**Background**

A group of drone flying schools flies 6-inch FPV quadcopters all day, fits them out itself and pays for every crash. It needs a bare quadcopter frame that takes its stock of motors, boards and cameras and that can be mended at the field. It will order 500 frames a year.

**Goals**

- Carry four motors of 16 N thrust each. No arm tip may rise more than 1 mm at full thrust.
- Survive a 150 N knock on one arm tip, upward or inward, without staying bent.
- Carry a 650 g battery and a 150 g action camera at 5 g.
- Let a damaged corner be replaced with hand tools, leaving the boards in place.
- Protect the flight camera, and keep wires from chafing.

**Constraints**

- Bare frame: at most 240 g, and inside a 270 × 230 × 65 mm case compartment.
- Propellers sweep 155 mm and must pass each other by at least 5 mm.
- Motors: four M3 screws on a 16 mm circle, 22 mm base.
- Controller stack: 30.5 or 20 mm square, M3, up to 18 mm high.
- Video unit: 20 or 25.5 mm square, M2. Its antenna has a 3.6 mm stem.
- Flight camera: 19 or 20 mm wide, M2 side screws, tilt set by hand from 0 to 45°.
- Action camera: two 3 mm fingers, 3.2 mm apart, on an M5 cross bolt.
- Battery connection: flanged XT60 plug with two 12 AWG leads, 4.5 mm thick.
- Use outdoors on damp grass and grit, with constant motor vibration.
- Price to the schools: about 150 euros.
- The maker is a small machining and 3D-printing shop. It keeps no fibre-laminate sheet, and its printers take no rubber-like plastic.

## Design

Sizes are in millimetres. x runs right, y toward the tail and z up from the ground.

**1. What loads the frame**

Each motor lifts with 16 N at the end of an arm. The battery presses on its seat with 0.65 × 9.81 × 5 = 32 N, the action camera with 7 N. The 150 N knock is over nine times the thrust, so it governs strength, while the 1 mm rise governs stiffness. The frame has no driven axis. Its only moving piece is the action camera's clamp bolt.

**2. A wide X keeps the propellers off the body**

The motors stand 210 apart across and 165 lengthwise. Propellers of 155 then pass by 10 lengthwise and leave 55 free down the middle. A square X of the same 267 diagonal has 189 each way and leaves only 34 at the narrowest, and its propellers pass within about 1 of the deck's tail, which is 35.4 wide for the plug. Turning the rectangle round leaves 10.

The battery lies on top. Slung below, it would need feet taller than the pack, and the frame would outgrow the 65 compartment.

**3. Four separate arms in a sandwich**

One sheet with all four arms would save screws, but one bent arm would scrap it. I clamp four loose arms between a bottom and a middle plate. Each root has two M3 screws, and a notch open toward the centre clears the nearby stack screw. With its own two screws out and the neighbours eased, the arm slides outward. The boards and deck stay.

**4. Aluminium 7075-T6 for arms and plates**

Carbon laminate is lighter and springs back, but the shop keeps none. Printed PA12 is about forty times less stiff than aluminium. 7075-T6 sheet can be routed on the machines at hand.

- The arm is 6 thick, and its shank widens from 8 to about 12.6 at the clamp, 96 from the motor.
- Stress at full thrust: 16 × 96 / (12.6 × 6² / 6) = 20 MPa. At 150 N on the tip, 17.5 beyond the motor, it is 150 × 113.5 / 75.6 = 225 MPa, against a yield above 450.
- Rise of the arm alone at the motor, at a mean width of 10.5: 16 × 96³ / (3 × 71,000 × 189) = 0.35. The plates add to this. I estimate 0.5 there with all motors pulling and 0.7 with one. The tip, 17.5 farther out, rises about a quarter more.
- Arms 5 thick would save about 14 g a frame but bend 1.7 times as far.

To win back mass, I recess hidden, lightly loaded places: under the motor pads, the deck and the camera. The shanks and clamping ears stay solid.

**5. A keystone behind the arm roots**

An inward knock should not rest on screw clearance alone. A 5 thick keystone lies between the four heels with 0.05 play. Two 2.5 dowels, pressed into the bottom plate, carry it and line up the middle plate. It is 1 thinner than the arms, so the plates clamp the arms and not the keystone.

**6. The bay for boards and leads**

Four hexagon standoffs, 22 long, carry the deck. Press nuts stand 1 proud of the middle plate, which leaves 21 for the stack. The stack screws, 30 long, reach 18 above the nuts, as high as the tallest stack. At 28 long they would end 2 short of it.

The battery leads leave the plug forward, between two sleeves 12 apart. They lie side by side in a channel 9 wide and 1.7 deep, under the video unit, which stands on spacers. The channel widens behind the stack, where the leads rise. Clear covers on the arms each take three motor wires. A closed cover could be changed only by unsoldering them, so a slit 2 wide runs along its floor and lets in the wires, 1.8 thick, one at a time. Beads along the slit keep its edges off them. Printed collars keep wires off the standoffs' edges.

**7. The deck**

The deck is 2.5 thick, cut to a 0.8 skin underneath between edge rails and ribs. If the two 1.5 wide rails alone carried the battery at mid-span, the stress would be (32 × 53.5 / 4) / (2 × 1.5 × 2.5² / 6) = 137 MPa. The four screws over the standoffs are countersunk, so the pack lies flat.

**8. Two cameras**

Two milled 7075 cage plates join bottom plate and deck and reach 19.5 ahead of the middle of the flight camera's seats. A silicone damper sits in each. Its flanges are 1.5 and 1.0 thick, so turning both dampers round changes the gap from 19 to 20. The camera's own screws, one a side, hold the tilt by friction.

The action camera sits between three printed prongs. The gaps are 3.2 for 3 mm fingers, and half a turn of the M5 bolt closes them.

**9. Printed parts, not moulded ones**

Bumpers, mounts and collars make eight shapes. At an assumed 2,000 euros a mould, tooling would add 32 euros to each of the first 500 frames, a fifth of the price. I print them in PA12. It is tough but harder than rubber, so parts that must give get thin springing walls. Only the dampers need a mould, and only the wire covers a profile die.

**Making**

- Arms and three plates: routed from 7075-T6 sheet, then anodised against damp.
- Keystone: milled from flat bar, reamed, anodised.
- Cage plates: milled from both sides, tapped and anodised, with the bright chamfers cut last. These are left bare to the damp and need a clear anodising, not yet specified.
- Standoffs: turned from 6061-T6 hexagon bar, tapped, anodised.
- Dampers: moulded in silicone. Covers: sawn from an extruded polycarbonate profile.
- Bumpers, nose bumper, camera mount, tail mount, antenna holder, collars: printed in PA12.
- Bought: XT60 plug, press nuts, dowels, the M5 flange nut, and grade 12.9 screws, all but the clamp bolt with a locking patch against vibration.

**Assembly and service**

1. Press the dowels into the bottom plate, add the keystone and slide in the arms.
2. Fit the middle plate with eight press nuts, antenna holder and tail standoffs, and lower it on.
3. Drive the outer arm and stack screws from below. Put in the inner arm screws and run the standoffs down on them. Tighten those through the arms to 0.6 N m.
4. Push on the collars and the tail mount.
5. Stand the cage plates, with dampers, on the nose. Fit the nose bumper and its screws.
6. Lay the plug on its standoffs, then add the deck and the camera mount.
7. Run in the clamp bolt, latch on the bumpers and tape down the covers.

To change an arm, hold the standoff with a spanner and work from below. To change a wire cover, peel it off, ease the wires out through its slit and into the new one's, and tape that down on both sides of the slit.

**Check against the brief**

- Case: met, 238 × 206 × 57 in 270 × 230 × 65.
- Mass: to be weighed. Arms 91, plates and keystone 60, cage and standoffs 14, fasteners 33, prints 15 and the rest 9 make about 222 g. That is inside 240, but over my own aim of 188 g, for which 34 g must still come off.
- Rise of 1 mm: to be tested. I estimate 0.7 at the motor and 0.9 at the tip at worst, a thin margin.
- 150 N knock: to be tested. The shank holds, but I expect first yield at a window corner in the bottom plate, near 220 N at the motor or 220 × 96 / 113.5 = 186 N at the tip. Beyond that the metal stays bent. Inward, along the arm, its neck bears only 150 / (8 × 6) + 150 × 7.3 / (6 × 8² / 6) = 20 MPa.
- Battery at 5 g: met by the deck's 137 MPa, against a yield above 450. Action camera at 5 g: the printed prongs are to be tested.
- Propeller gap: met, 165 - 155 = 10 against 5.
- Motor, board, camera, antenna and plug fittings: met. Motors have 3.1 holes on a 16 circle and 22 clear; boards, nuts on 30.5 and plain 3.2 holes on 20; the video unit, 2.2 holes on 20 and 25.5. The dampers give 19 or 20, the prongs 3.2 for each finger. A slit 3.4 bore grips the 3.6 stem. The 15.6 × 8.2 plug has a 16 × 8.6 opening, and its leads take 9 of 12. Tilt to 45° is to be tested with each camera.
- Stack height: met, 21 against 18. The screws reach 18. A stack whose top nuts stand above that needs longer ones, cut to less than 33 to clear the deck. I must ask the schools whether their 18 counts the nuts.
- Corner repair: met for arm, bumper and wire cover, once the motor is unscrewed. The cover's slit passes the soldered wires with 2 - 1.8 = 0.2 to spare. Slit and beads leave the tape 7.2 - 2.6 = 4.6 of the floor's flat width, and its hold there is to be tested.
- Protection of flight camera and wires, damp, grit and vibration: to be tested.
- Price: not costed. Material, machine time, bought parts and assembly must be added up before release. Printing, sheet routing and a single mould serve it.
- Weak spots: PA12 bumpers cushion less than rubber. Only about 100 of deck is free between camera mount and plug, so a longer pack would cover the plug. This stays open until the schools give their pack's length; if it is over 100, plug or camera mount must move.

design.py (build123d, millimetres) builds the pieces and their assembly, and ends with product, the parts list, where each made piece names the folder of its shop programs. Its other words: bodies: what moves as one, the first standing still; joins: how the copies of a body hold; joints: a tree, each at 0 in the pose drawn; stops: copies that meet at the end of a range; order: each copy with the way it comes from, and how far; show: about six seconds of the product at work; comes_out: pulls right out; carries: the load of its use; yearly: how many are made in a year; spec: the ratings, loads, sizes and flows of such a product; tools: tool points with their payload. Part 1 of 2:

FILE: design.py
"""Six-inch X frame for an FPV quadcopter, as it is sold: without motors, boards or cameras.

x runs to the right, y toward the tail, z up. An outline is a table of corners (x, y) or (x, y, radius).
"""
import math
from functools import cache

from build123d import *


# ---- Motor pattern and heights
MOTOR_X, MOTOR_Y = 105, 82.5
ARM_ANGLE = math.degrees(math.atan2(MOTOR_Y, MOTOR_X))
ARM_T, PLATE_T, KEY_T, CAGE_T = 6, 2.5, 5, 5
FOOT_H = 8
STANDOFF_AF, STANDOFF_L = 5, 22  # hexagon bar, for a spanner
BOTTOM_Z = FOOT_H - PLATE_T
MIDDLE_Z = FOOT_H + ARM_T
BAY_Z = MIDDLE_Z + PLATE_T
TOP_Z = BAY_Z + STANDOFF_L
DECK_Z = TOP_Z + PLATE_T

# ---- Holes and fits
M2_CLEAR, M2_5_CLEAR, M3_CLEAR, M5_CLEAR = 2.2, 2.7, 3.2, 5.3
M2_5, M3, M5 = 2.5, 3, 5
PITCH = {M2_5: 0.45, M3: 0.5, M5: 0.8}
CORNER_R = 1.2
EDGE_BREAK = 0.3
RELIEF_D, RELIEF_IN = 1.7, 0.5  # drilled in the corners that take a square part
PRINT_GAP, PRINT_GRIP, PRINT_WALL = 0.15, 0.1, 1.2  # on each side of what a printed part clears and of what it grips; its thinnest wall where it need not spring
MOTOR_PCD, MOTOR_HOLE_D, SHAFT_RELIEF_D = 16, 3.1, 6  # 2207 and 2306 motors: four M3 on a 16 circle
STACK, SMALL_STACK = 30.5, 20  # controller stack, 30.5 and 20 square, M3
VIDEO_Y, VIDEO_PATTERNS = 50.5, (20, 25.5)  # video unit, 20 and 25.5 square, M2
POST_X, POST_Y = 13, 26.75
EAR_SCREW = (25.5, 20)
MOUNT_Y, MOUNT_PITCH = -52.25, 34.5
NOSE_SCREW_Y, RAIL_SCREW_Y = MOUNT_Y - MOUNT_PITCH / 2, MOUNT_Y + MOUNT_PITCH / 2
NUT_HOLE_D, NUT_SHANK_L, NUT_FLANGE_D, NUT_FLANGE_T = 4.2, 2.4, 5.6, 1
KNURL_BITE = 0.08  # the teeth of the bought nuts are 0.4 over their holes and cut their own seat; drawn smooth
SINK_D = 6.4
PRESS, SLIP = 0.02, 0.1  # on the diameter of a reamed hole
DOWEL_D, DOWEL_L, DOWEL_X = 2.5, 10, 15.5  # they carry the keystone and line up the two plates

# ---- Arm: u runs outward from the motor's centre, v across toward the horn
NECK, SHOULDER = (-15, 4), (-96, 6.4)
PAD_SIDE = [(*NECK, 10), (-5.5, 11.5, 2), (-0.5, 7.5, 4)]
PAD_TIP = [(7.4, -10.7, 3), (17.5, 2.7, 2), (17.5, 7.3, 1.8), (10.7, 7.3, 2), (5.8, 10.1, 2.5)]
LATCH_U = 15  # the far wall of the pad's window, behind which the bumper latches
PAD_WINDOW = [(5.9, 0), (10.6, -3.5), (LATCH_U, 2.1), (LATCH_U, 5.2), (12.9, 5.2)]
PAD_RECESS = [(-12.6, -4.6, 2), (-5.5, -10.2, 2), (-0.6, -6.5, 4), (7.1, -9.5, 3), (10.9, -4.7), (5.5, -0.9, 2), (0, -0.9, 0), (0, 0.9, 0), (5.5, 0.9, 2), (11.5, 5.3),
              (5.8, 9.2, 2.5), (-0.6, 6.4, 4), (-5.5, 10.2, 2), (-12.6, 4.6, 2)]  # sinks the heads of the motor screws, M3 x 6
PAD_FLOOR, PAD_RIB = 2.5, 0.9  # the rib runs round the shaft's relief and the window
BEVEL_U, BEVEL_DEPTH, BEVEL_ANGLE = (-74, -53, -46), 2.2, 30  # at the angle of a stock cutter
ARM_CHAMFER = 0.6
ROOT_BACK = [(18.5, 27.4, 3), (15.6, 30, 2), (11.4, 30, 2), (9.4, 26.8, 2), (11.4, 23.6, 2), (21, 19.8, 3), (21, 11.4, 4)]  # in frame x, y
HEEL_U, HEEL_V, HEEL_PLAY = -117.5, (-9.7, -5.2), 0.05  # the root's end, which bears on the keystone
KEY_FACE_V, KEY_NECK = -6.6, [(11.5, 1), (13.6, 2.6)]

# ---- Plates, right halves from tail to nose
EAR = [(16.6, 29.6, 2), (18.8, 27.4, 3), (22.5, 28.4, 4), (26.2, 27, 3), (32.7, 20, 2), (32.7, 16.4, 2), (22.2, 5.7, 2)]
LOW_EAR = [EAR[0], (18, 23.8, 3), (28.8, 23.8, 3), *EAR[4:6], (20, 3.5, 3)]  # set in from the arm's flank
EARS, LOW_EARS = (ear + [(x, -y, r) for x, y, r in reversed(ear)] for ear in (EAR, LOW_EAR))  # over and under the arm roots
CROTCH = [(5.5, 15.3, 4), (9.3, 19.1, 4)]  # between two arm roots
POST_LUG = [(9.3, 30.2, 3), (15.8, 30.2, 1)]
HUB_WINDOW = [(6, 5.7, 4), (11.8, 4.6, 3)]  # under the stack
LOBE = [(3.6, 14.3, 2), (10, 21), (14.8, 21), (16.7, 18.3), (16.7, 12.3), (13.5, 8.2, 2)]  # about the camera mount's centre
LOBES = LOBE + [(x, -y, *r) for x, y, *r in reversed(LOBE)]
DECK_HALF, DECK_EAR = 14.9, 16.8
TOP_HALF = [(5, 80, 4), (9.7, 82, 4), (17.7, 78.5), (17.7, 73.5), (DECK_HALF, 66.5, 4), (DECK_HALF, 35, 2), (DECK_EAR, 32.5, 2), (DECK_EAR, 21.3, 2),
            (DECK_HALF, 19, 2), (DECK_HALF, -18.5, 2), (DECK_EAR, -21.3, 2), *[(x, MOUNT_Y + y, *r) for x, y, *r in LOBES[4:]]]
DECK_SLOT = [(2.4, 3), (2.4, -8.6), (8.1, -3), (8.1, 8.6)]
DECK_SLOT_Y = 9.9
DECK_HEXAGON = (5.3, 4.3, 8.7)  # half width, half flank, half length
MOUNT_WINDOW = [(7.5, 11.5, 2), (9.8, 7, 2)]  # under the camera mount
DECK_RAIL, DECK_BOSS_R, DECK_RIB, DECK_SKIN = 1.5, 3.7, 1, 0.8  # the deck is ribbed underneath, along its edges and round each window
DECK_RIBBED_Y = (68.3, -39.3)
TAIL_HALF = [(5.5, 81, 2), (8, 78.5, 2), (16.3, 78.5, 3), (16.3, 63, 2), (13.7, 57, 4), (13.7, 44, 4), (15.6, 39, 4), (15.6, 31.5, 2)]
LEAD_WAY = 12  # clear width for the buyer's two 12 AWG battery leads, which run forward from the plug along the cable channel
CUP_WINDOW = (63.5, 70.5, 7.5)  # from, to and half width, ahead of the solder cups
TIE_WINDOW = (2.2, 10.5, 43, 55.6)  # x from and to, y from and to
CHANNEL_W, CHANNEL_DEPTH, CHANNEL_Y = 9, 1.7, (35, 69)  # it widens behind the stack
NOSE_HALF = [(16.8, -41.5), (15.2, -44), (15.2, -48.5), (16.8, -50.5), (16.8, -57.5), (15.2, -59.5), (15.2, -62.3), (17, -64), (17, -70.5, 2),
             (14.8, -74.7), (10, -74.7), (6.5, -71.4, 2)]
BELLY_WINDOW_Y = -32
NOSE_RECESS, NOSE_SKIN = [(12.7, -35.3, 3), (12.7, -62, 3), (9.8, -67.3, 2)], 0.9  # under the camera
KNEE_SLOT = [(2.2, -51.5), (2.2, -61), (7.2, -66.6), (9.2, -64), (4.9, -59), (4.9, -51.5)]
NOSE_HEXAGON_Y, NOSE_HEXAGON = -40.4, (2.4, 2.2, 4.6)
NOSE_SLOT = (3.9, -46.8, 3.8, 2)  # x, y, length, width
NOSE_TRIANGLE = [(0, -64.2), (-4.6, -69), (4.6, -69)]
SMALL_R = 0.9

# ---- Camera cage, in frame y, z
CAGE_X, CAGE_CHAMFER = 10.7, 1  # its inner face; the chamfers along the hoop and the rail, cut bright after anodising
RAIL_Z, RAIL_BOSS_Z, RAIL_BOSS_Y, CAGE_POST_Y = TOP_Z - 3, TOP_Z - 6, -38.3, -66.2
CAGE_R = 1.6
HOOP = [(-72.5, TOP_Z), (-73, 36.3, 3.5), (-83.5, 27, 2), (-86, 21.5), (-86, 19), (-74, FOOT_H)]
CAGE = [(-32, TOP_Z), *HOOP, (CAGE_POST_Y, FOOT_H), (CAGE_POST_Y, 16.6, CAGE_R), (-56.4, 16.6, 6.5), (-56.4, 29.9, 6.5), (CAGE_POST_Y, 29.9, CAGE_R),
        (CAGE_POST_Y, RAIL_Z, CAGE_R), (RAIL_BOSS_Y, RAIL_Z, CAGE_R), (RAIL_BOSS_Y, RAIL_BOSS_Z), (-32, RAIL_BOSS_Z)]  # behind the hoop
FOOT_BOSS_H, FOOT_BOSS_Y, FOOT_BOSS_Z = 0.5, -73.9, 11  # it stands inward from the plate, clear of the wider camera as this tilts
CHEEK = [(-80, 23.3, 1), (-72.2, 15.5, 2), (-72.2, FOOT_BOSS_Z, CAGE_R)]  # the boss ahead of the damper; the hoop is a thinner blade beyond it
CAGE_STEP_DEPTH = 1.8
HOOP_BEVEL = [(-73.6, 41), (-72.5, 35.3, 2.2), (-91, 18.9), (-91, 41)]  # the inner chamfer, which runs out under the deck
HOOP_RECESS, HOOP_RECESS_DEPTH = [(-72.3, 33.4), (-81.5, 25.3, 3), (-83.6, 20.3, 2), (-72.3, 10)], 1.8  # in the outer face
CAGE_THREAD_L, CAGE_DRILL_L = 6.5, 8
PIVOT = (-66.5, 23.25)
DAMPER_L, DAMPER_W, DAMPER_LIP = 18, 11, 1.3
CAMERA_W = (19, 20)  # micro FPV cameras; turned round, the dampers take the wider one
SEAT_X, WEB_T, SEAT_PLAY, DAMPER_GRIP = 11, 2, 0.3, 0.2  # the waist is squeezed in its window
THICK_FLANGE, THIN_FLANGE = (SEAT_X - w / 2 for w in CAMERA_W)
CAMERA_SCREW_D, CAMERA_SCREW_PITCH = 2, 7

# ---- Action camera mount: GoPro three-prong fitting, M5
MOUNT_T, PEDESTAL_H = 2, 4.6
PEDESTAL_FOOT = [(4, 12.2), (9.2, 17.2), (14.2, 12.6), (11.6, 7)]
PEDESTAL_TOP = [(4.8, 8.8), (9.3, 14.2), (12, 11.8), (10.3, 6)]
SCALLOP_R = 4.6  # round the screws, in the pedestal's four ribs
PRONG_R, PRONG_AXIS_H, PRONG_FOOT = 6.3, 10, 7
PRONGS_W, MIDDLE_PRONG, PRONG_GAP, FINGER_WINDOW = 20, 3, 3.2, 12  # for two 3 mm fingers, 3.2 apart; each outer prong closes by 0.2
BOLT_SEAT_D, BOLT_SINK = 10, 1
CLAMP_NUT_AF, CLAMP_NUT_L, CLAMP_FLANGE_D, CLAMP_FLANGE_T = 8, 4, 10, 1.6
MOUNT_SCREW_L, SCREW_FLANGE_D, SCREW_FLANGE_T = 10, 6.9, 0.6  # ISO 7380-2

# ---- Arm bumper: x, y outward from the motor's centre
BUMPER_X = 14
BUMPER_PLAN = [(8.2, -7.8), (BUMPER_X, -3.8), (BUMPER_X, 18.8), (12.5, 20.3), (6.8, 20.3), (3.3, 14.9), (-2.7, 14), (-3.7, 10.6), (0, 8.5), (8.2, -2)]
BUMPER_CROWN = [(12.8, 1), (12.8, 18.3), (11.9, 19.2), (7.4, 19.2), (3.7, 13.3)]
BUMPER_KEEL = [(-5, 6.5), (3, 6.5, 2), (4.8, 4.5, 2), (6, 0, 1.5), (8.4, 0, 1.5), (15, 6.8), (15, 17), (-5, 17)]
BUMPER_SKID = [(-8, 6.8), (3.3, 6.5, 3), (12, 0, 5), (19.5, 0, 1), (21, 5), (21, 17), (-8, 17)]
BUMPER_H, BUMPER_CROWN_H, BUMPER_CHAMFER = 15.2, 0.6, 0.6
LIP_U, LIP_EDGE, LIP_SLOPE = 11, 0.6, 22  # nothing stands above the pad within a motor base of 22; the bell passes over the crown
BUMPER_FLOOR = (4.3, 3.3)  # clear of the motor screws
MOUTH_U, MOUTH_V = 6, (-9.4, 9.8)  # between the wings: the thin one springs 0.5 and closes behind the pad's lobe
FLOOR_RAMP_U, FLOOR_RAMP = (5, 11), 0.5  # leads the horn in
CORE_KEEL = [(7, 1.8), (8, 1.8), (12.2, 6.1)]  # the hollow of the foot, in x, z
CORE_SKID = [(7.5, 5.5), (12.6, 1.8), (18.9, 1.8)]  # and in y, z
TONGUE_X, TONGUE_Y, TONGUE_T = (7.7, 10.3), 9.8, 0.8  # a spring tongue in the hollow carries the barb
BARB_V, BARB_H, BARB_RAMP = (2.5, 4.1), 0.45, 1.6

# ---- Nose bumper, in frame x, y
NOSE_FRONT = [(21, -66), (20.4, -72.8), (15.3, -76.7), (10.3, -76.7), (6.6, -73.4)]
NOSE_BACK = [(2, -62, 2), (7.5, -66.8), (12.5, -63.3), (16.6, -63.3, 0.5), (17.3, -60.2, 0.5), (18.9, -60.2, 0.5)]  # under the plate
NOSE_FLOOR, NOSE_H, NOSE_CHAMFER = 2, 5, 1.8

# ---- Tail: flanged XT60 plug (XT60E1-M), its standoffs and the antenna mount
PLUG_Y, PLUG_SCREW_PITCH = 74, 20.5
PLUG_L, PLUG_W, PLUG_WALL, PLUG_KEY = 15.6, 8.2, 0.7, 2.8
PLUG_PROUD, PLUG_FLANGE_L, PLUG_FLANGE_T, PLUG_BELOW, PLUG_MOUTH = 2.8, 27, 4, 13, 7.5
PIN_D, PIN_PITCH, PIN_L, PIN_SLIT, CUP_D, CUP_L = 3.5, 7.2, 7, 0.5, 3.8, 4.3
CUP_WALL, CUP_OPEN = 0.4, 3  # the solder cups are cut half away, toward the nose
PLUG_PLAY, PLUG_SEAT_D, PLUG_SEAT_DEPTH = 0.2, 5.2, 1
TAIL_POST_AF, TAIL_POST_L = 4.5, STANDOFF_L - PLUG_FLANGE_T
SLEEVE_X, SLEEVE_Y, SLEEVE_R = 16, (-4, 4.2), 2.5  # the sleeves' outer face, front and back, about the plug's centre
TAIL_WALL_H, SADDLE_H = 8.5, 2.6  # the wall between them, above which they clear the plug, and its notch for the antenna holder
HOLDER_Y, HOLDER_R, HOLDER_H = 1.3, 6.8, 4  # the round front of the antenna holder's foot
HOLDER_KEEL = [(7, 0), (13, 6), (13, 9)]  # in y, z
TAB_T, TAB_EAR_R, TAB_BACK, TAB_NOTCH = 2, 3, 10.5, (6, -1)  # the holder's tab under the middle plate, which the tail screws clamp
CLIP_TIP, CLIP_ANGLE, CLIP_L, CLIP_W, CLIP_SLIT = (18.6, 15.3), 40, 12.5, 7, 2.4
COAX_GROOVE_W, COAX_GROOVE_Z = 5, 5
ANTENNA_D, CLIP_LEAD_IN = 3.6, 0.4

# ---- Small parts
COLLAR_D, COLLAR_H, FOOT_COLLAR_H, COLLAR_WALL = 9.8, 9.5, 5.5, 1
COLLAR_RIBS = 3  # they stand on every other flat of the standoff, and the ring springs between them
COVER_L, COVER_W, COVER_H, COVER_WALL, COVER_U = 73, 9.2, 3.6, 0.5, -54.5
COVER_RIBS, COVER_RIB_PITCH, COVER_RIB_R = 5, 1.2, 0.3
COVER_SLIT, COVER_LIP_Z = 2, 0.35  # clear width for a soldered wire, 1.8 thick, between two beads as round as the ribs
POST_THREAD_L, POST_CHAMFER_ANGLE = 8, 30
HEX_TURN = 30  # brings two flats of a hexagon toward the sides
BUTTON = {M2_5: (4.7, 1.4, 1.5), M3: (5.7, 1.65, 2), M5: (9.5, 2.75, 3)}  # ISO 7380: head, height, socket
SCREWS = {"Outer arm screw": (M3, 12), "Inner arm screw": (M3, 16), "Stack screw": (M3, 30), "Cage screw": (M3, 10),
          "Plug screw": (M2_5, 12), "Tail screw": (M2_5, 10), "Clamp bolt": (M5, 20)}
SINK_HEAD_D, SINK_SCREW_L = 6, 8  # DIN 7991

UP = (Align.CENTER, Align.CENTER, Align.MIN)
DOWN = (Align.CENTER, Align.CENTER, Align.MAX)
ABOVE, BELOW, LEFT, RIGHT, ASTERN = (0, 0, 1), (0, 0, -1), (-1, 0, 0), (1, 0, 0), (0, 1, 0)
OVER = (180, 0, 0)


# ---------------------------------------------------------------- Sketches

def outline(corners, radius=CORNER_R):
    """A face through the corners, each rounded by its own radius or the common one."""
    with BuildSketch() as sketch:
        with BuildLine():
            FilletPolyline([c[:2] for c in corners], radius=[c[2] if c[2:] else radius for c in corners], close=True)
        make_face()
    return sketch.sketch


def flipped(corners, sx=1, sy=1, dy=0):
    return [(sx * x, sy * y + dy, *r) for x, y, *r in corners]


def both_sides(half):
    return flipped(half, -1) + half[::-1]


def all_round(quarter):
    return both_sides(quarter + flipped(quarter, 1, -1)[::-1])


def four(x, y, dy=0):
    return [(sx * x, sy * y + dy) for sy in (-1, 1) for sx in (-1, 1)]


def two(x, y):
    return [(-x, y), (x, y)]


def hexagon(y, size, radius=CORNER_R):
    w, flank, tip = size
    return outline([(0, y + tip), (-w, y + flank), (-w, y - flank), (0, y - tip), (w, y - flank), (w, y + flank)], radius)


def across_flats(size, turn=HEX_TURN):
    with BuildSketch() as sketch:
        RegularPolygon(size / 2, 6, major_radius=False, rotation=turn)
    return sketch.sketch


def box_corners(x, y, w, l):
    return [(x - w / 2, y - l / 2), (x + w / 2, y - l / 2), (x + w / 2, y + l / 2), (x - w / 2, y + l / 2)]


def span(x0, x1, y0, y1):
    return [(x0, y0), (x1, y0), (x1, y1), (x0, y1)]


def grown(face, amount):
    with BuildSketch() as sketch:
        add(face)
        offset(amount=amount)
    return sketch.sketch


def corner_reliefs(x, y, w, l):
    return box_corners(x, y, w - 2 * RELIEF_IN, l - 2 * RELIEF_IN)


def stadium(x, y, length, width, angle=0):
    with BuildSketch() as sketch:
        with Locations((x, y)):
            SlotOverall(length, width, rotation=angle)
    return sketch.sketch


def on_arm(x, y, *r):
    """A point of the frame's rear right quarter in the arm's own u, v."""
    p = Vector(x - MOTOR_X, y - MOTOR_Y).rotate(Axis.Z, -ARM_ANGLE)
    return (p.X, p.Y, *r)


def on_frame(u, v, *r):
    p = Vector(u, v).rotate(Axis.Z, ARM_ANGLE)
    return (p.X + MOTOR_X, p.Y + MOTOR_Y, *r)


def cut_through(windows, holes, thickness):
    """The cutters of a flat plate: its windows, and its holes by diameter."""
    with BuildPart() as cutters:
        with BuildSketch():
            for window in windows:
                add(window)
            for d, places in holes.items():
                with Locations(*places):
                    Circle(d / 2)
        extrude(amount=thickness)
    return cutters.part


def recess(room, islands, depth):
    """The cutter of a recess in an underside, round the islands that stay."""
    with BuildPart() as cutter:
        with BuildSketch():
            add(room)
            for island in islands:
                add(island, mode=Mode.SUBTRACT)
        extrude(amount=depth)
    return cutter.part


POSTS, EAR_SCREWS, STACK_SCREWS = four(POST_X, POST_Y), four(*EAR_SCREW), four(STACK / 2, STACK / 2)
SMALL_STACK_HOLES = four(SMALL_STACK / 2, SMALL_STACK / 2)
MOUNT_SCREWS, NOSE_SCREWS = four(POST_X, MOUNT_PITCH / 2, MOUNT_Y), two(POST_X, NOSE_SCREW_Y)
PLUG_SCREWS, DOWELS = two(PLUG_SCREW_PITCH / 2, PLUG_Y), two(DOWEL_X, 0)
VIDEO_HOLES = [p for size in VIDEO_PATTERNS for p in four(size / 2, size / 2, VIDEO_Y)]
PLUG_OPENING = (0, PLUG_Y, PLUG_L + 2 * PLUG_PLAY, PLUG_W + 2 * PLUG_PLAY)


# ---------------------------------------------------------------- Arms and plates
# The shanks and the ears that clamp them are solid. An arm rises 0.5 at full thrust, and bears 14 times that, 220 N, before anything yields.

ARM_HOLES = {
    MOTOR_HOLE_D: [(p.position.X, p.position.Y) for p in PolarLocations(MOTOR_PCD / 2, 4, 45)],
    M3_CLEAR: [on_arm(*p[-1]) for p in (EAR_SCREWS, POSTS)],
    SHAFT_RELIEF_D: [(0, 0)],
}


@cache
def arm_outline():
    """The root clears the stack screw, so an arm slides out once its own two screws are out and their neighbours are eased."""
    side = [(*SHOULDER, 12)] + PAD_SIDE
    root = [on_arm(*corner) for corner in ROOT_BACK] + [(HEEL_U, v) for v in HEEL_V[::-1]]
    return outline(flipped(side, 1, -1) + PAD_TIP + side[::-1] + root)


def bevel_line(side):
    """Where the bevel meets the arm's top face: it runs in from the edge and out again."""
    edge = lambda u: NECK[1] + (SHOULDER[1] - NECK[1]) * (u - NECK[0]) / (SHOULDER[0] - NECK[0])
    width = BEVEL_DEPTH * math.tan(math.radians(BEVEL_ANGLE))
    start, deepest, end = (Vector(u, edge(u) - inset) for u, inset in zip(BEVEL_U, (0, width, 0)))
    return [(p.X, side * p.Y) for p in (start + (start - deepest) / 4, deepest, end + (end - deepest) / 4)]


def pad_recess():
    with BuildSketch() as room:
        add(outline(PAD_RECESS))
        Circle(SHAFT_RELIEF_D / 2 + PAD_RIB, mode=Mode.SUBTRACT)
        fillet(room.vertices().filter_by(lambda corner: abs(Vector(corner).length - SHAFT_RELIEF_D / 2 - PAD_RIB) < 0.01), CORNER_R)
    return room.sketch


def make_arm_cw():
    with BuildPart() as arm:
        extrude(arm_outline(), ARM_T)
        chamfer(arm.edges().group_by(Axis.Z)[-1], ARM_CHAMFER)
        chamfer(arm.edges().group_by(Axis.Z)[0], EDGE_BREAK)
        extrude(pad_recess(), ARM_T - PAD_FLOOR, ABOVE, mode=Mode.SUBTRACT)
        add(cut_through([outline(PAD_WINDOW)], ARM_HOLES, ARM_T), mode=Mode.SUBTRACT)
        for side in (-1, 1):
            line = bevel_line(side)
            with BuildSketch(Plane.XY.offset(ARM_T)):
                add(outline(line + [(u, v + side * ARM_T) for u, v in (line[-1], line[0])], 0))
            extrude(amount=-(BEVEL_DEPTH + 0.5), taper=BEVEL_ANGLE, mode=Mode.SUBTRACT)
    return arm.part


def make_arm_ccw():
    return mirror(make_arm_cw(), Plane.XZ)


def keystone_outline():
    """A bar with a head at each end, whose two slanted faces meet the heels of a front and a rear arm."""
    return outline(all_round(KEY_NECK + [on_frame(HEEL_U - HEEL_PLAY, v, SMALL_R) for v in (KEY_FACE_V, HEEL_V[0])]), 2)


KEY_REAMED = {DOWEL_D - PRESS: DOWELS[:1], DOWEL_D + SLIP: DOWELS[1:]}  # one dowel holds it, the other keeps it from turning


def make_keystone():
    with BuildPart() as key:
        extrude(keystone_outline(), KEY_T)
        add(cut_through([], KEY_REAMED, KEY_T), mode=Mode.SUBTRACT)
    return key.part


BOTTOM_HOLES = {M3_CLEAR: EAR_SCREWS + POSTS + STACK_SCREWS + SMALL_STACK_HOLES + NOSE_SCREWS}
BOTTOM_REAMED = {DOWEL_D - PRESS: DOWELS}


@cache
def bottom_outline():
    return outline(both_sides(CROTCH + POST_LUG + LOW_EARS[1:] + NOSE_HALF))


def hub_window():
    return outline(all_round(HUB_WINDOW))


def belly_window():
    return outline(both_sides(flipped(CROTCH, 1, -1) + [(CROTCH[-1][0], BELLY_WINDOW_Y, 3)]))


def nose_windows():
    x, y, length, width = NOSE_SLOT
    return [hexagon(NOSE_HEXAGON_Y, NOSE_HEXAGON, SMALL_R),
            *[stadium(*p, length, width) for p in two(x, y)],
            *[outline(flipped(KNEE_SLOT, sx), SMALL_R) for sx in (-1, 1)],
            outline(NOSE_TRIANGLE, SMALL_R)]


def nose_recess():
    return outline(both_sides(NOSE_RECESS))


def make_bottom_plate():
    with BuildPart() as plate:
        extrude(bottom_outline(), PLATE_T)
        extrude(nose_recess(), PLATE_T - NOSE_SKIN, ABOVE, mode=Mode.SUBTRACT)
        add(cut_through([hub_window(), belly_window(), *nose_windows()], BOTTOM_HOLES | BOTTOM_REAMED, PLATE_T), mode=Mode.SUBTRACT)
    return plate.part


MIDDLE_HOLES = {
    NUT_HOLE_D: EAR_SCREWS + STACK_SCREWS,
    M3_CLEAR: POSTS + SMALL_STACK_HOLES,
    M2_5_CLEAR: PLUG_SCREWS,
    M2_CLEAR: VIDEO_HOLES,
}
MIDDLE_REAMED = {DOWEL_D + SLIP: DOWELS}


def middle_outline():
    return outline(both_sides(TAIL_HALF + EARS[:-1] + flipped(CROTCH + POST_LUG, 1, -1)[::-1]))


def middle_windows():
    near, far, x = CUP_WINDOW
    return [hub_window(), outline(span(-x, x, near, far), 2), *[outline(flipped(span(*TIE_WINDOW), sx), 1.6) for sx in (-1, 1)]]


def cable_channel():
    wide, end = CHANNEL_Y
    return outline(both_sides([(CHANNEL_W / 2, end), (CHANNEL_W / 2, wide), (CROTCH[-1][0], wide, 3), *CROTCH[::-1]]), 1.6)


def make_middle_plate():
    with BuildPart() as plate:
        extrude(middle_outline(), PLATE_T)
        chamfer(plate.edges().group_by(Axis.Z)[-1], EDGE_BREAK)
        add(cut_through(middle_windows(), MIDDLE_HOLES | MIDDLE_REAMED, PLATE_T), mode=Mode.SUBTRACT)
        with BuildSketch(Plane.XY.offset(PLATE_T)):
            add(cable_channel())
        extrude(amount=-CHANNEL_DEPTH, mode=Mode.SUBTRACT)
    return plate.part


TOP_HOLES = {
    M3_CLEAR: POSTS + MOUNT_SCREWS,
    M2_5_CLEAR: PLUG_SCREWS,
    RELIEF_D: corner_reliefs(*PLUG_OPENING),
}


def top_outline():
    return outline(both_sides(TOP_HALF))


def deck_vents():
    rows = [(-1, 2 * POST_Y - DECK_SLOT_Y), (1, DECK_SLOT_Y), (1, -DECK_SLOT_Y)]
    return [hexagon(POST_Y, DECK_HEXAGON), *[outline(flipped(DECK_SLOT, sx, sy, y), 1.4) for sy, y in rows for sx in (-1, 1)]]


def top_windows():
    return [*deck_vents(), outline(flipped(all_round(MOUNT_WINDOW), dy=MOUNT_Y))]


def deck_recess():
    """What lies between the edge rails and the bosses of the screws, and the ribs round the vents."""
    rail, boss, (tail, nose), r = DECK_HALF - DECK_RAIL, POST_X - DECK_BOSS_R, DECK_RIBBED_Y, DECK_BOSS_R - CORNER_R
    half = [(rail, tail), (rail, POST_Y + DECK_BOSS_R), (boss, POST_Y + DECK_BOSS_R, r), (boss, POST_Y - DECK_BOSS_R, r), (rail, POST_Y - DECK_BOSS_R),
            (rail, DECK_BOSS_R - POST_Y), (boss, DECK_BOSS_R - POST_Y, r), (boss, nose)]
    return outline(both_sides(half)), [grown(vent, DECK_RIB) for vent in deck_vents()]


def plug_opening():
    return outline(box_corners(*PLUG_OPENING), 0)


def make_top_plate():
    with BuildPart() as plate:
        with BuildSketch():
            add(top_outline())
            for window in top_windows():
                add(window, mode=Mode.SUBTRACT)
        extrude(amount=PLATE_T)
        chamfer(plate.edges().group_by(Axis.Z)[-1], EDGE_BREAK)
        add(recess(*deck_recess(), PLATE_T - DECK_SKIN), mode=Mode.SUBTRACT)
        add(cut_through([plug_opening()], TOP_HOLES, PLATE_T), mode=Mode.SUBTRACT)
        with Locations(*[(x, y, PLATE_T) for x, y in POSTS]):
            CounterSinkHole(M3_CLEAR / 2, SINK_D / 2, counter_sink_angle=90)
        with Locations(*[(x, y, PLATE_T) for x, y in PLUG_SCREWS]):
            Hole(PLUG_SEAT_D / 2, PLUG_SEAT_DEPTH)
    return plate.part


# ---------------------------------------------------------------- Camera cage and standoffs

CAGE_INNER, CAGE_OUTER = CAGE_X - POST_X, CAGE_X + CAGE_T - POST_X  # from the line of its screws
SEAT_DEPTH, WEB_DEPTH = SEAT_X - CAGE_X, CAGE_X + CAGE_T - SEAT_X - WEB_T
AHEAD, BEHIND, OVERHEAD, UNDERFOOT = -91, -28, 43, 4  # clear of the cage all round


def damper_outline(grow=0, at=PIVOT):
    return stadium(*at, DAMPER_L + 2 * grow, DAMPER_W + 2 * grow)


def round_the_foot(corners):
    """All that lies ahead of these corners and of the boss at the foot."""
    return outline([(AHEAD, OVERHEAD), (corners[0][0], OVERHEAD), *corners, (FOOT_BOSS_Y, FOOT_BOSS_Z), (FOOT_BOSS_Y, UNDERFOOT), (AHEAD, UNDERFOOT)], 0)


def cage_face():
    return round_the_foot([(BEHIND, FOOT_BOSS_Z)])


def cage_steps():
    """The inner face is stepped back along the blade and along the rail."""
    return [round_the_foot(CHEEK), outline(span(CAGE_POST_Y + CAGE_R, RAIL_BOSS_Y - CAGE_R, RAIL_Z - 4, OVERHEAD), CAGE_R)]


def web_recess():
    """From outside, round the damper's flange and out to the back."""
    (y, z), l, w, back = PIVOT, DAMPER_L / 2 + SEAT_PLAY, DAMPER_W / 2 + SEAT_PLAY, RAIL_BOSS_Y - 10
    half = [(y - l, w, w - 0.1), (CAGE_POST_Y + CAGE_R, w, 0), (CAGE_POST_Y + CAGE_R, w + 5, CAGE_R), (back, w + 5, CAGE_R)]
    return outline(flipped(half, dy=z) + flipped(half, 1, -1, z)[::-1])


def make_cage_plate_right():
    """Stands on x = 0, the line of its three screws; the camera is on its -x side."""
    boss, inner, outer = (Plane.YZ.offset(x) for x in (CAGE_INNER - FOOT_BOSS_H, CAGE_INNER, CAGE_OUTER))
    with BuildPart() as cage:
        with BuildSketch(boss):
            add(outline(CAGE))
        extrude(amount=FOOT_BOSS_H + CAGE_T)
        chamfer(cage.edges().group_by(Axis.X)[-1], CAGE_CHAMFER)
        with BuildSketch(boss):
            add(cage_face())
        extrude(amount=FOOT_BOSS_H, mode=Mode.SUBTRACT)
        with BuildSketch(inner):
            add(cage_steps())
        extrude(amount=CAGE_STEP_DEPTH, mode=Mode.SUBTRACT)
        with BuildSketch(inner):
            add(outline(HOOP_BEVEL, 0))
        extrude(amount=CAGE_CHAMFER + 0.5, taper=45, mode=Mode.SUBTRACT)
        with BuildSketch(inner):
            add(damper_outline(SEAT_PLAY))
        extrude(amount=SEAT_DEPTH, mode=Mode.SUBTRACT)
        with BuildSketch(outer):
            add(outline(HOOP_RECESS, CAGE_R))
        extrude(amount=-HOOP_RECESS_DEPTH, mode=Mode.SUBTRACT)
        with BuildSketch(outer):
            add(web_recess())
        extrude(amount=-WEB_DEPTH, mode=Mode.SUBTRACT)
        with BuildSketch(inner):
            add(damper_outline(-DAMPER_LIP))
        extrude(amount=CAGE_T, mode=Mode.SUBTRACT)
        with Locations((0, RAIL_SCREW_Y, TOP_Z)):
            Cylinder(M3 / 2, TOP_Z - RAIL_BOSS_Z, align=DOWN, mode=Mode.SUBTRACT)
        with Locations(Location((0, NOSE_SCREW_Y, TOP_Z)), Location((0, NOSE_SCREW_Y, FOOT_H), OVER)):
            Cylinder(M3 / 2, CAGE_THREAD_L, align=DOWN, mode=Mode.SUBTRACT)
            Cylinder((M3 - PITCH[M3]) / 2, CAGE_DRILL_L, align=DOWN, mode=Mode.SUBTRACT)
    return cage.part


def make_cage_plate_left():
    return mirror(make_cage_plate_right(), Plane.YZ)


def standoff(flats, length, thread):
    r, drop = flats / 2, flats / 2 * math.tan(math.radians(POST_CHAMFER_ANGLE))
    with BuildPart() as post:
        extrude(across_flats(flats, 0), length)
        with BuildSketch(Plane.XZ):
            Polygon((0, 0), (r - EDGE_BREAK / 2, 0), (flats - EDGE_BREAK / 2, drop), (flats - EDGE_BREAK / 2, length - drop), (r - EDGE_BREAK / 2, length), (0, length), align=None)
        revolve(axis=Axis.Z, mode=Mode.INTERSECT)
        Cylinder((thread - PITCH[thread]) / 2, length, align=UP, mode=Mode.SUBTRACT)
        with Locations((0, 0, 0), (0, 0, length - POST_THREAD_L)):
            Cylinder(thread / 2, POST_THREAD_L, align=UP, mode=Mode.SUBTRACT)
    return post.part


def make_standoff():
    return standoff(STANDOFF_AF, STANDOFF_L, M3)


def make_tail_standoff():
    return standoff(TAIL_POST_AF, TAIL_POST_L, M2_5)


# ---------------------------------------------------------------- Silicone and clear plastic

def damper_blank():
    """z = 0 is the face that bears on the camera."""
    with BuildPart() as damper:
        for z, height, grow in ((0, THICK_FLANGE, 0), (THICK_FLANGE, WEB_T, DAMPER_GRIP - DAMPER_LIP), (THICK_FLANGE + WEB_T, THIN_FLANGE, 0)):
            with BuildSketch(Plane.XY.offset(z)):
                add(damper_outline(grow, (0, 0)))
            extrude(amount=height)
        fillet(damper.edges().group_by(Axis.Z)[0] + damper.edges().group_by(Axis.Z)[-1], 0.5)
    return damper.part


def make_damper():
    with BuildPart() as damper:
        add(damper_blank())
        with Locations(*two(CAMERA_SCREW_PITCH / 2, 0)):
            Hole(CAMERA_SCREW_D / 2)
    return damper.part


def cover_section():
    """Room for three 20 AWG motor wires, under a fluted roof. They enter through a slit in the floor."""
    w, roof = COVER_W / 2, COVER_H - COVER_RIB_R / 2
    with BuildSketch() as section:
        add(outline([(-w, 0, 1), (w, 0, 1), (w, roof, 1.8), (-w, roof, 1.8)]))
        offset(amount=-COVER_WALL, mode=Mode.SUBTRACT)
        with Locations((0, COVER_WALL / 2)):
            Rectangle(COVER_SLIT + 2 * COVER_RIB_R, 2 * COVER_WALL, mode=Mode.SUBTRACT)
        with Locations(*two(COVER_SLIT / 2 + COVER_RIB_R, COVER_LIP_Z)):
            Circle(COVER_RIB_R)
        with Locations((0, COVER_H - COVER_RIB_R)), GridLocations(COVER_RIB_PITCH, 0, COVER_RIBS, 1):
            Circle(COVER_RIB_R)
    return section.sketch


def make_wire_cover():
    with BuildPart() as cover:
        with BuildSketch(Plane.YZ):
            add(cover_section())
        extrude(amount=COVER_L / 2, both=True)
    return cover.part


# ---------------------------------------------------------------- Printed parts

ARM_PLANE = Plane.XZ.rotated((0, 0, ARM_ANGLE))  # u, z in the bumper's frame; its normal is -v


def along_arm(corners, v=(-30, 30)):
    """A prism across the arm through corners (u, z)."""
    with BuildPart() as prism:
        with BuildSketch(ARM_PLANE.offset(-v[1])):
            add(outline(corners, 0))
        extrude(amount=v[1] - v[0])
    return prism.part


def bumper_core():
    """The hollow of the foot, less the tongue that reaches into it from the far wall."""
    floor, roof, far = FOOT_H - PRINT_GAP, MIDDLE_Z + PRINT_GAP, CORE_SKID[-1][0]
    with BuildPart() as core:
        for plane, profile, mode in ((Plane.XZ, CORE_KEEL, Mode.ADD), (Plane.YZ, CORE_SKID, Mode.INTERSECT)):
            with BuildSketch(plane):
                add(outline([(profile[0][0], roof), *profile, (profile[-1][0], roof)], 0))
            extrude(amount=30, both=True, mode=mode)
        with BuildSketch(Plane.XY.offset(floor)):
            add(outline(span(*TONGUE_X, TONGUE_Y, far), 0))
        extrude(amount=-TONGUE_T, mode=Mode.SUBTRACT)
    return core.part


def make_bumper_cw():
    """A boot that is pushed over the arm's horn until its wing closes and its barb springs up into the pad's window; a small blade through the window frees it."""
    floor, roof, (toe, crest), rise = FOOT_H - PRINT_GAP, MIDDLE_Z + PRINT_GAP, FLOOR_RAMP_U, 10 * math.tan(math.radians(LIP_SLOPE))
    catch = LATCH_U - PRINT_GAP
    with BuildSketch() as pocket:
        add(arm_outline(), rotation=ARM_ANGLE)
        offset(amount=PRINT_GAP)
    with BuildPart() as horn:
        extrude(pocket.sketch, roof)
        add(along_arm([(-30, 0), (30, 0), (30, floor), (crest, floor), (toe, floor - FLOOR_RAMP), (-30, floor - FLOOR_RAMP)]), mode=Mode.SUBTRACT)
    with BuildPart() as bumper:
        extrude(outline(BUMPER_PLAN, 0.8), BUMPER_H)
        chamfer(bumper.edges().group_by(Axis.Z)[-1], BUMPER_CHAMFER)
        with BuildSketch(Plane.XY.offset(BUMPER_H)):
            add(outline(BUMPER_CROWN, 0))
        extrude(amount=BUMPER_CROWN_H, taper=45)
        for plane, profile in ((Plane.XZ, BUMPER_KEEL), (Plane.YZ, BUMPER_SKID)):
            with BuildSketch(plane):
                add(outline(profile, 0))
            extrude(amount=30, both=True, mode=Mode.INTERSECT)
        add(horn.part, mode=Mode.SUBTRACT)
        add(bumper_core(), mode=Mode.SUBTRACT)
        add(along_arm([(catch - BARB_RAMP - 0.3, floor), (catch, floor), (catch, FOOT_H + BARB_H), (catch - 0.3, FOOT_H + BARB_H)], BARB_V))
        lip = [(LIP_U, MIDDLE_Z), (LIP_U, roof + LIP_EDGE), (LIP_U + 10, roof + LIP_EDGE + rise)]
        add(along_arm([(-30, MIDDLE_Z), *lip, (-30, lip[-1][1])]), mode=Mode.SUBTRACT)  # open above for the motor
        with BuildSketch():  # open below for its screws
            add(pocket.sketch)
            add(outline(span(-30, MOUTH_U, *MOUTH_V), 0), rotation=ARM_ANGLE)
            with Locations(BUMPER_FLOOR):
                Rectangle(30, 30, align=Align.MIN, mode=Mode.SUBTRACT)
        extrude(amount=MIDDLE_Z, mode=Mode.SUBTRACT)
    return bumper.part


def make_bumper_ccw():
    return mirror(make_bumper_cw(), Plane.XZ)


def make_nose_bumper():
    with BuildPart() as nose:
        extrude(outline(both_sides(NOSE_BACK + NOSE_FRONT)), NOSE_H)
        with BuildSketch(Plane.XY.offset(NOSE_CHAMFER)):
            add(outline(both_sides([(NOSE_FRONT[0][0], MOUNT_Y)] + NOSE_FRONT), 0))
        skirt = extrude(amount=-NOSE_CHAMFER, taper=45, mode=Mode.PRIVATE)
        with Locations((0, NOSE_SCREW_Y)):
            under = Box(60, 30, NOSE_CHAMFER, align=UP, mode=Mode.PRIVATE)
        add(under - skirt, mode=Mode.SUBTRACT)
        with BuildSketch(Plane.XY.offset(NOSE_FLOOR)):
            add(bottom_outline())
            offset(amount=PRINT_GAP)
        extrude(amount=NOSE_H, mode=Mode.SUBTRACT)
        add(cut_through([outline(NOSE_TRIANGLE, SMALL_R)], {M3_CLEAR: NOSE_SCREWS}, NOSE_H), mode=Mode.SUBTRACT)
    return nose.part


NUT_FACE = Plane((PRONGS_W / 2, 0, PRONG_AXIS_H), x_dir=(0, 0, -1), z_dir=(1, 0, 0))


def make_camera_mount():
    gaps = two((MIDDLE_PRONG + PRONG_GAP) / 2, 0)
    with BuildPart() as prongs:
        with BuildSketch(Plane.YZ):
            with BuildLine():
                rise = Polyline((PRONG_R, PRONG_AXIS_H), (PRONG_FOOT, PEDESTAL_H), (-PRONG_FOOT, PEDESTAL_H), (-PRONG_R, PRONG_AXIS_H))
                ThreePointArc(rise @ 1, (0, PRONG_AXIS_H + PRONG_R), rise @ 0)
            make_face()
        extrude(amount=PRONGS_W / 2, both=True)
        with Locations(*gaps):
            Box(PRONG_GAP, 3 * PRONG_R, 3 * PRONG_R, align=UP, mode=Mode.SUBTRACT)
    with BuildPart() as mount:
        extrude(outline(both_sides(LOBES)), MOUNT_T)
        chamfer(mount.edges().group_by(Axis.Z)[-1], EDGE_BREAK)
        for z, quarter in ((MOUNT_T, PEDESTAL_FOOT), (PEDESTAL_H, PEDESTAL_TOP)):
            with BuildSketch(Plane.XY.offset(z)):
                add(outline(all_round(quarter), 0))
        loft(ruled=True)
        with Locations(*[(x, y, MOUNT_T) for x, y in four(POST_X, MOUNT_PITCH / 2)]):
            Cylinder(SCALLOP_R, PEDESTAL_H, align=UP, mode=Mode.SUBTRACT)
        for prong in prongs.solids():
            rims = prong.edges().filter_by(Plane.YZ).filter_by(lambda edge: edge.center().Z > PEDESTAL_H + 1)
            add(prong.chamfer(EDGE_BREAK, None, rims))
        with Locations(*gaps):
            Box(PRONG_GAP, FINGER_WINDOW, PEDESTAL_H, align=UP, mode=Mode.SUBTRACT)
        with Locations(Location((-PRONGS_W / 2, 0, PRONG_AXIS_H), (0, -90, 0))):
            CounterBoreHole(M5_CLEAR / 2, BOLT_SEAT_D / 2, BOLT_SINK)
        with BuildSketch(NUT_FACE):
            add(across_flats(CLAMP_NUT_AF - 2 * PRINT_GRIP))
        extrude(amount=-CLAMP_NUT_L, mode=Mode.SUBTRACT)
        with Locations(*four(POST_X, MOUNT_PITCH / 2)):
            Hole(M3_CLEAR / 2)
    return mount.part


CLIP = Plane((0, *CLIP_TIP), x_dir=(1, 0, 0), z_dir=Vector(0, 1, 0).rotate(Axis.X, CLIP_ANGLE))


def saddle_wall(gap=0):
    """The tail mount's wall, which straddles the neck of the antenna holder."""
    with BuildPart() as wall:
        with Locations((0, SLEEVE_Y[1] - PRINT_WALL / 2)):
            Box(PLUG_SCREW_PITCH, PRINT_WALL + 2 * gap, TAIL_WALL_H, align=UP)
            Box(CLIP_W + 2 * (PRINT_GAP - gap), 2 * PRINT_WALL, SADDLE_H - gap, align=UP, mode=Mode.SUBTRACT)
    return wall.part


def make_tail_mount():
    """Two sleeves on the tail standoffs, shut in under the plug's flange, and between them a wall that guards the solder cups."""
    (front, back), height = SLEEVE_Y, TAIL_POST_L - PRINT_GAP
    flat, corner = (PLUG_SCREW_PITCH - TAIL_POST_AF) / 2 - PRINT_GAP, TAIL_POST_AF / math.sqrt(3) + PRINT_GAP
    with BuildPart() as tail:
        with BuildSketch():
            add(outline(span(LEAD_WAY / 2, SLEEVE_X, front, back), SLEEVE_R))
            add(outline(span(flat, SLEEVE_X - PRINT_WALL, -corner, corner)), mode=Mode.SUBTRACT)
            mirror(about=Plane.YZ)
        extrude(amount=height)
        with BuildSketch(Plane.XY.offset(TAIL_WALL_H)):
            Rectangle(PLUG_L + PRINT_WALL, 2 * PLUG_W)
        extrude(amount=height, mode=Mode.SUBTRACT)
        add(saddle_wall())
    return tail.part

def make_antenna_holder():
    """A slit clip for the antenna's stem. Its foot and its tab straddle the end of the middle plate, and the tail screws clamp the tab.

    The antenna's cable drops through the slit into the groove behind the wall, and runs round a sleeve to the video unit.
    """
    back, half, bore = SLEEVE_Y[1], LEAD_WAY / 2 - PRINT_GAP, ANTENNA_D / 2 - PRINT_GRIP
    edge, under, play = TAIL_HALF[0][1] - PLUG_Y, -PLATE_T - TAB_T, 2 * PRINT_GAP
    inner, outer, r = PLUG_SCREW_PITCH / 2 - TAB_EAR_R, PLUG_SCREW_PITCH / 2 + TAB_EAR_R, TAB_EAR_R
    with BuildPart() as holder:
        with BuildSketch(CLIP):
            RectangleRounded(CLIP_W, CLIP_W, 1)
        extrude(amount=-CLIP_L)
        with BuildSketch(Plane.YZ):
            add(outline([(back, 0), *HOLDER_KEEL, (back, HOLDER_KEEL[-1][1])], 0))
        extrude(amount=CLIP_W / 2, both=True)
        with BuildSketch(Plane.XY.offset(COAX_GROOVE_Z)):
            add(outline(span(-half, half, back, back + COAX_GROOVE_W), 0))
        extrude(amount=CLIP_L, mode=Mode.SUBTRACT)
        with Locations(CLIP.location):
            CounterSinkHole(bore, bore + CLIP_LEAD_IN, CLIP_L, counter_sink_angle=60)
            Box(CLIP_SLIT, CLIP_W, CLIP_L, align=(Align.CENTER, Align.MAX, Align.MAX), mode=Mode.SUBTRACT)
        with BuildSketch():
            with Locations((0, HOLDER_Y + HOLDER_R)):
                Circle(HOLDER_R)
            add(outline(span(-half, half, 0, HOLDER_KEEL[0][0]), 0), mode=Mode.INTERSECT)
        extrude(amount=HOLDER_H)
        add(saddle_wall(PRINT_GAP), mode=Mode.SUBTRACT)
        with BuildSketch(Plane.XY.offset(under)):
            add(outline(both_sides([(half, TAB_BACK, 0), (outer, r, 2), (outer, -r, 2), (inner, -r), TAB_NOTCH])))
            with Locations(*two(PLUG_SCREW_PITCH / 2, 0)):
                Circle(M2_5_CLEAR / 2, mode=Mode.SUBTRACT)
        extrude(amount=TAB_T)
        with BuildSketch(Plane.XY.offset(under)):  # the web that joins tab and foot
            add(outline(span(-half, half, HOLDER_KEEL[0][0], TAB_BACK), 0))
        extrude(amount=HOLDER_H - under)
        with BuildSketch(Plane.YZ):  # the slot for the plate
            add(outline(span(0, edge + play, -PLATE_T, play), 0))
        extrude(amount=half, both=True, mode=Mode.SUBTRACT)
    return holder.part


def collar(height):
    seat = STANDOFF_AF / 2 - PRINT_GRIP
    with BuildPart() as ring:
        with BuildSketch():
            Circle(COLLAR_D / 2)
            Circle(COLLAR_D / 2 - COLLAR_WALL, mode=Mode.SUBTRACT)
            with PolarLocations(seat, COLLAR_RIBS):
                Rectangle((COLLAR_D - COLLAR_WALL) / 2 - seat, PRINT_WALL, align=(Align.MIN, Align.CENTER))
        extrude(amount=height)
        chamfer(ring.edges().filter_by(GeomType.CIRCLE).group_by(SortBy.RADIUS)[-1], EDGE_BREAK)
        with Locations(Location((0, 0, height)), Location((0, 0, 0), OVER)):
            Cone(seat - PRINT_GRIP, seat + 0.6, 1, align=DOWN, mode=Mode.SUBTRACT)
    return ring.part


def make_standoff_collar():
    return collar(COLLAR_H)


def make_foot_collar():
    return collar(FOOT_COLLAR_H)


# ---------------------------------------------------------------- Bought parts

def button_screw(d, length):
    head, height, socket = BUTTON[d]
    with BuildPart() as screw:
        with BuildSketch(Plane.XZ):
            with BuildLine():
                shank = Polyline((socket * 0.65, height), (0, height), (0, -length), (d * 0.39, -length), (d / 2, d * 0.11 - length), (d / 2, 0), (head / 2, 0), (head / 2, height * 0.15))
                RadiusArc(shank @ 1, shank @ 0, -head * 0.55)
            make_face()
        revolve(axis=Axis.Z)
        with BuildSketch(Plane.XY.offset(height)):
            RegularPolygon(socket / 2, 6, major_radius=False)
        extrude(amount=-height * 0.65, mode=Mode.SUBTRACT)
    return screw.part


def make_deck_screw():
    r, land = M3 / 2, (SINK_D - SINK_HEAD_D) / 2
    with BuildPart() as screw:
        with BuildSketch(Plane.XZ):
            Polygon((0, 0), (0, -SINK_SCREW_L), (r - 0.3, -SINK_SCREW_L), (r, 0.3 - SINK_SCREW_L), (r, r - SINK_D / 2), (SINK_HEAD_D / 2, -land), (SINK_HEAD_D / 2, 0), align=None)
        revolve(axis=Axis.Z)
        with BuildSketch():
            RegularPolygon(BUTTON[M3][2] / 2, 6, major_radius=False)
        extrude(amount=-1.2, mode=Mode.SUBTRACT)
    return screw.part


def make_mount_screw():
    with BuildPart() as screw:
        add(button_screw(M3, MOUNT_SCREW_L))
        Cylinder(SCREW_FLANGE_D / 2, SCREW_FLANGE_T - EDGE_BREAK / 2, align=UP)
    return screw.part


def flanged_nut(thread, section, shank, flange, thickness):
    """The flange stands on z = 0, the shank reaches down into the hole."""
    with BuildPart() as nut:
        Cylinder(flange / 2, thickness, align=UP)
        chamfer(nut.edges().group_by(Axis.Z)[-1], thickness / 4)
        extrude(section, -shank)
        chamfer(nut.edges().group_by(Axis.Z)[0], 0.2)
        Hole(thread / 2)
    return nut.part


def make_dowel():
    with BuildPart() as dowel:
        Cylinder(DOWEL_D / 2, DOWEL_L, align=UP)
        chamfer(dowel.edges().filter_by(GeomType.CIRCLE), DOWEL_D / 10)
    return dowel.part


def make_plug_body():
    """z = 0 is the flange's face against the deck."""
    l, w = PLUG_L / 2, PLUG_W / 2
    shell = outline([(l, -w), (l, w), (PLUG_KEY - l, w), (-l, w - PLUG_KEY), (-l, PLUG_KEY - w), (PLUG_KEY - l, -w)], 0.8)
    with BuildPart() as plug:
        with BuildSketch(Plane.XY.offset(-PLUG_BELOW)):
            add(shell)
        extrude(amount=PLUG_BELOW + PLUG_PROUD)
        with BuildSketch():
            SlotOverall(PLUG_FLANGE_L, PLUG_W)
        extrude(amount=-PLUG_FLANGE_T)
        with BuildSketch(Plane.XY.offset(PLUG_PROUD)):
            add(shell)
            offset(amount=-PLUG_WALL)
        extrude(amount=-PLUG_MOUTH, mode=Mode.SUBTRACT)
        with Locations(*two(PLUG_SCREW_PITCH / 2, 0)):
            Hole(M2_5_CLEAR / 2)
        with Locations(*two(PIN_PITCH / 2, 0)):
            Hole(PIN_D / 2)
    return plug.part


def make_plug_pin():
    tip = PLUG_PROUD - PLUG_MOUTH + PIN_L
    with BuildPart() as pin:
        with Locations((0, 0, -PLUG_BELOW)):
            Cylinder(PIN_D / 2, PLUG_BELOW + tip, align=UP)
            fillet(pin.edges().group_by(Axis.Z)[-1], 0.7)
            Cylinder(CUP_D / 2, CUP_L, align=DOWN)
            Cylinder(CUP_D / 2 - CUP_WALL, CUP_L, align=DOWN, mode=Mode.SUBTRACT)
        with Locations((0, 0, -PLUG_BELOW - CUP_L)):
            Box(CUP_D + 1, CUP_D, CUP_OPEN, align=(Align.CENTER, Align.MAX, Align.MIN), mode=Mode.SUBTRACT)
        with Locations((0, 0, tip)):
            Cylinder(PIN_D / 4, PIN_L - 1, align=DOWN, mode=Mode.SUBTRACT)
            for angle in (45, -45):
                Box(2 * PIN_D, PIN_SLIT, PIN_L - 1, rotation=(0, 0, angle), align=DOWN, mode=Mode.SUBTRACT)
    return pin.part


# ---------------------------------------------------------------- Assembly

CW, CCW = [(-1, -1), (1, 1)], [(1, -1), (-1, 1)]  # the corners whose propellers turn the same way
BOLT_Z = DECK_Z + PRONG_AXIS_H
NOSE_Z = BOTTOM_Z - NOSE_FLOOR


def arm_place(sx, sy, z):
    return Location((sx * MOTOR_X, sy * MOTOR_Y, z), math.degrees(math.atan2(sy * MOTOR_Y, sx * MOTOR_X)))


def bumper_place(sx, sy):
    return Location((sx * MOTOR_X, sy * MOTOR_Y, 0), 0 if sx > 0 else 180)


def at(places, z, turn=(0, 0, 0)):
    return [Location((x, y, z), turn) for x, y in places]


if __name__ == "__main__":
    arm_cw, arm_ccw, bumper_cw, bumper_ccw = make_arm_cw(), make_arm_ccw(), make_bumper_cw(), make_bumper_ccw()
    damper, cover, top_collar, foot_collar = make_damper(), make_wire_cover(), make_standoff_collar(), make_foot_collar()
    post, tail_post, pin = make_standoff(), make_tail_standoff(), make_plug_pin()
    dowel, deck_screw, mount_screw = make_dowel(), make_deck_screw(), make_mount_screw()
    press_nut = flanged_nut(M3, Circle((NUT_HOLE_D + KNURL_BITE) / 2), NUT_SHANK_L, NUT_FLANGE_D, NUT_FLANGE_T)
    clamp_nut = flanged_nut(M5, across_flats(CLAMP_NUT_AF), CLAMP_NUT_L, CLAMP_FLANGE_D, CLAMP_FLANGE_T)
    screws = {name: button_screw(*size) for name, size in SCREWS.items()}
    assembly = Compound(children=[
        Location((0, 0, BOTTOM_Z)) * make_bottom_plate(),  # Bottom plate-1
        Location((0, 0, MIDDLE_Z)) * make_middle_plate(),  # Middle plate-1
        Location((0, 0, TOP_Z)) * make_top_plate(),  # Top plate-1
        Location((0, 0, FOOT_H)) * make_keystone(),  # Keystone-1
        *[place * dowel for place in at(DOWELS, FOOT_H + (ARM_T - DOWEL_L) / 2)],  # Dowel
        *[arm_place(*corner, FOOT_H) * arm_cw for corner in CW],  # Arm CW
        *[arm_place(*corner, FOOT_H) * arm_ccw for corner in CCW],  # Arm CCW
        *[bumper_place(*corner) * bumper_cw for corner in CW],  # Bumper CW
        *[bumper_place(*corner) * bumper_ccw for corner in CCW],  # Bumper CCW
        *[arm_place(*corner, MIDDLE_Z) * Pos(COVER_U, 0) * cover for corner in CW + CCW],  # Wire cover
        Location((-POST_X, 0, 0)) * make_cage_plate_left(),  # Cage plate left-1
        Location((POST_X, 0, 0)) * make_cage_plate_right(),  # Cage plate right-1
        *[Location(Plane((s * CAMERA_W[0] / 2, *PIVOT), x_dir=(0, 1, 0), z_dir=(s, 0, 0))) * damper for s in (-1, 1)],  # Damper
        Location((0, 0, NOSE_Z)) * make_nose_bumper(),  # Nose bumper-1
        Location((0, MOUNT_Y, DECK_Z)) * make_camera_mount(),  # Camera mount-1
        Location((0, PLUG_Y, BAY_Z)) * make_tail_mount(),  # Tail mount-1
        Location((0, PLUG_Y, BAY_Z)) * make_antenna_holder(),  # Antenna holder-1
        *[place * post for place in at(POSTS, BAY_Z, (0, 0, HEX_TURN))],  # Standoff
        *[place * top_collar for place in at(POSTS, TOP_Z - COLLAR_H)],  # Standoff collar
        *[place * foot_collar for place in at(POSTS[2:], BAY_Z)],  # Foot collar
        *[place * tail_post for place in at(PLUG_SCREWS, BAY_Z, (0, 0, HEX_TURN))],  # Tail standoff
        *[place * press_nut for place in at(EAR_SCREWS + STACK_SCREWS, BAY_Z)],  # Press nut
        *[place * screws["Outer arm screw"] for place in at(EAR_SCREWS, BOTTOM_Z, OVER)],  # Outer arm screw
        *[place * screws["Inner arm screw"] for place in at(POSTS, BOTTOM_Z, OVER)],  # Inner arm screw
        *[place * screws["Stack screw"] for place in at(STACK_SCREWS, BOTTOM_Z, OVER)],  # Stack screw
        *[place * deck_screw for place in at(POSTS, DECK_Z)],  # Deck screw
        *[place * mount_screw for place in at(MOUNT_SCREWS, DECK_Z + MOUNT_T)],  # Mount screw
        *[place * screws["Cage screw"] for place in at(NOSE_SCREWS, NOSE_Z, OVER)],  # Cage screw
        *[place * screws["Plug screw"] for place in at(PLUG_SCREWS, DECK_Z - PLUG_SEAT_DEPTH)],  # Plug screw
        *[place * screws["Tail screw"] for place in at(PLUG_SCREWS, MIDDLE_Z - TAB_T, OVER)],  # Tail screw
        Location((0, PLUG_Y, TOP_Z)) * make_plug_body(),  # Plug body-1
        *[place * pin for place in at(two(PIN_PITCH / 2, PLUG_Y), TOP_Z)],  # Plug pin
        Location((0, MOUNT_Y, DECK_Z)) * NUT_FACE.location * clamp_nut,  # Clamp nut-1
        Location((BOLT_SINK - PRONGS_W / 2, MOUNT_Y, BOLT_Z), (0, -90, 0)) * screws["Clamp bolt"],  # Clamp bolt-1
    ])


def copies(name, count):
    return [f"{name}-{n + 1}" for n in range(count)]


def thread(d, start, end, male=False):
    return {"male": male, "d": d, "pitch": PITCH[d], "from": list(start), "to": list(end)}


def post_threads(d, length):
    return [thread(d, (0, 0, 0), (0, 0, POST_THREAD_L)), thread(d, (0, 0, length), (0, 0, length - POST_THREAD_L))]


def put(names, way, travel):
    return {"put": names, "from": list(way), "travel": travel}


OUTWARD = [Vector(sx * MOTOR_X, sy * MOTOR_Y).normalized() for sx, sy in CW + CCW]
ARMS, BUMPERS = copies("Arm CW", 2) + copies("Arm CCW", 2), copies("Bumper CW", 2) + copies("Bumper CCW", 2)
SHEET = {"material": "aluminium 7075-T6", "finish": "#38353a anodised"}
ANODISED = "#1c1b1e anodised"
BRIGHT = {"material": "steel", "finish": "nickel"}
MINT, SKY, BLUE, VIOLET = ({"material": "PA12", "finish": f"{colour} plastic"} for colour in ("#4fdcae", "#6fcfdc", "#74bcec", "#a39ce6"))
CAGE_PLATE = {"material": "aluminium 7075-T6", "finish": "#56565f anodised"}
XT60 = "XT60E1-M flanged battery plug, 30 A, 60 A peak"
BOLT_TURNS = 7
THRUST_N, BATTERY_KG, CAMERA_KG, CLIMB_G = 16, 0.65, 0.15, 5  # one motor, a six-cell 4,500 mAh pack, an action camera, full throttle

product = {
    "name": "6-inch FPV quadcopter frame",
    "yearly": 500,
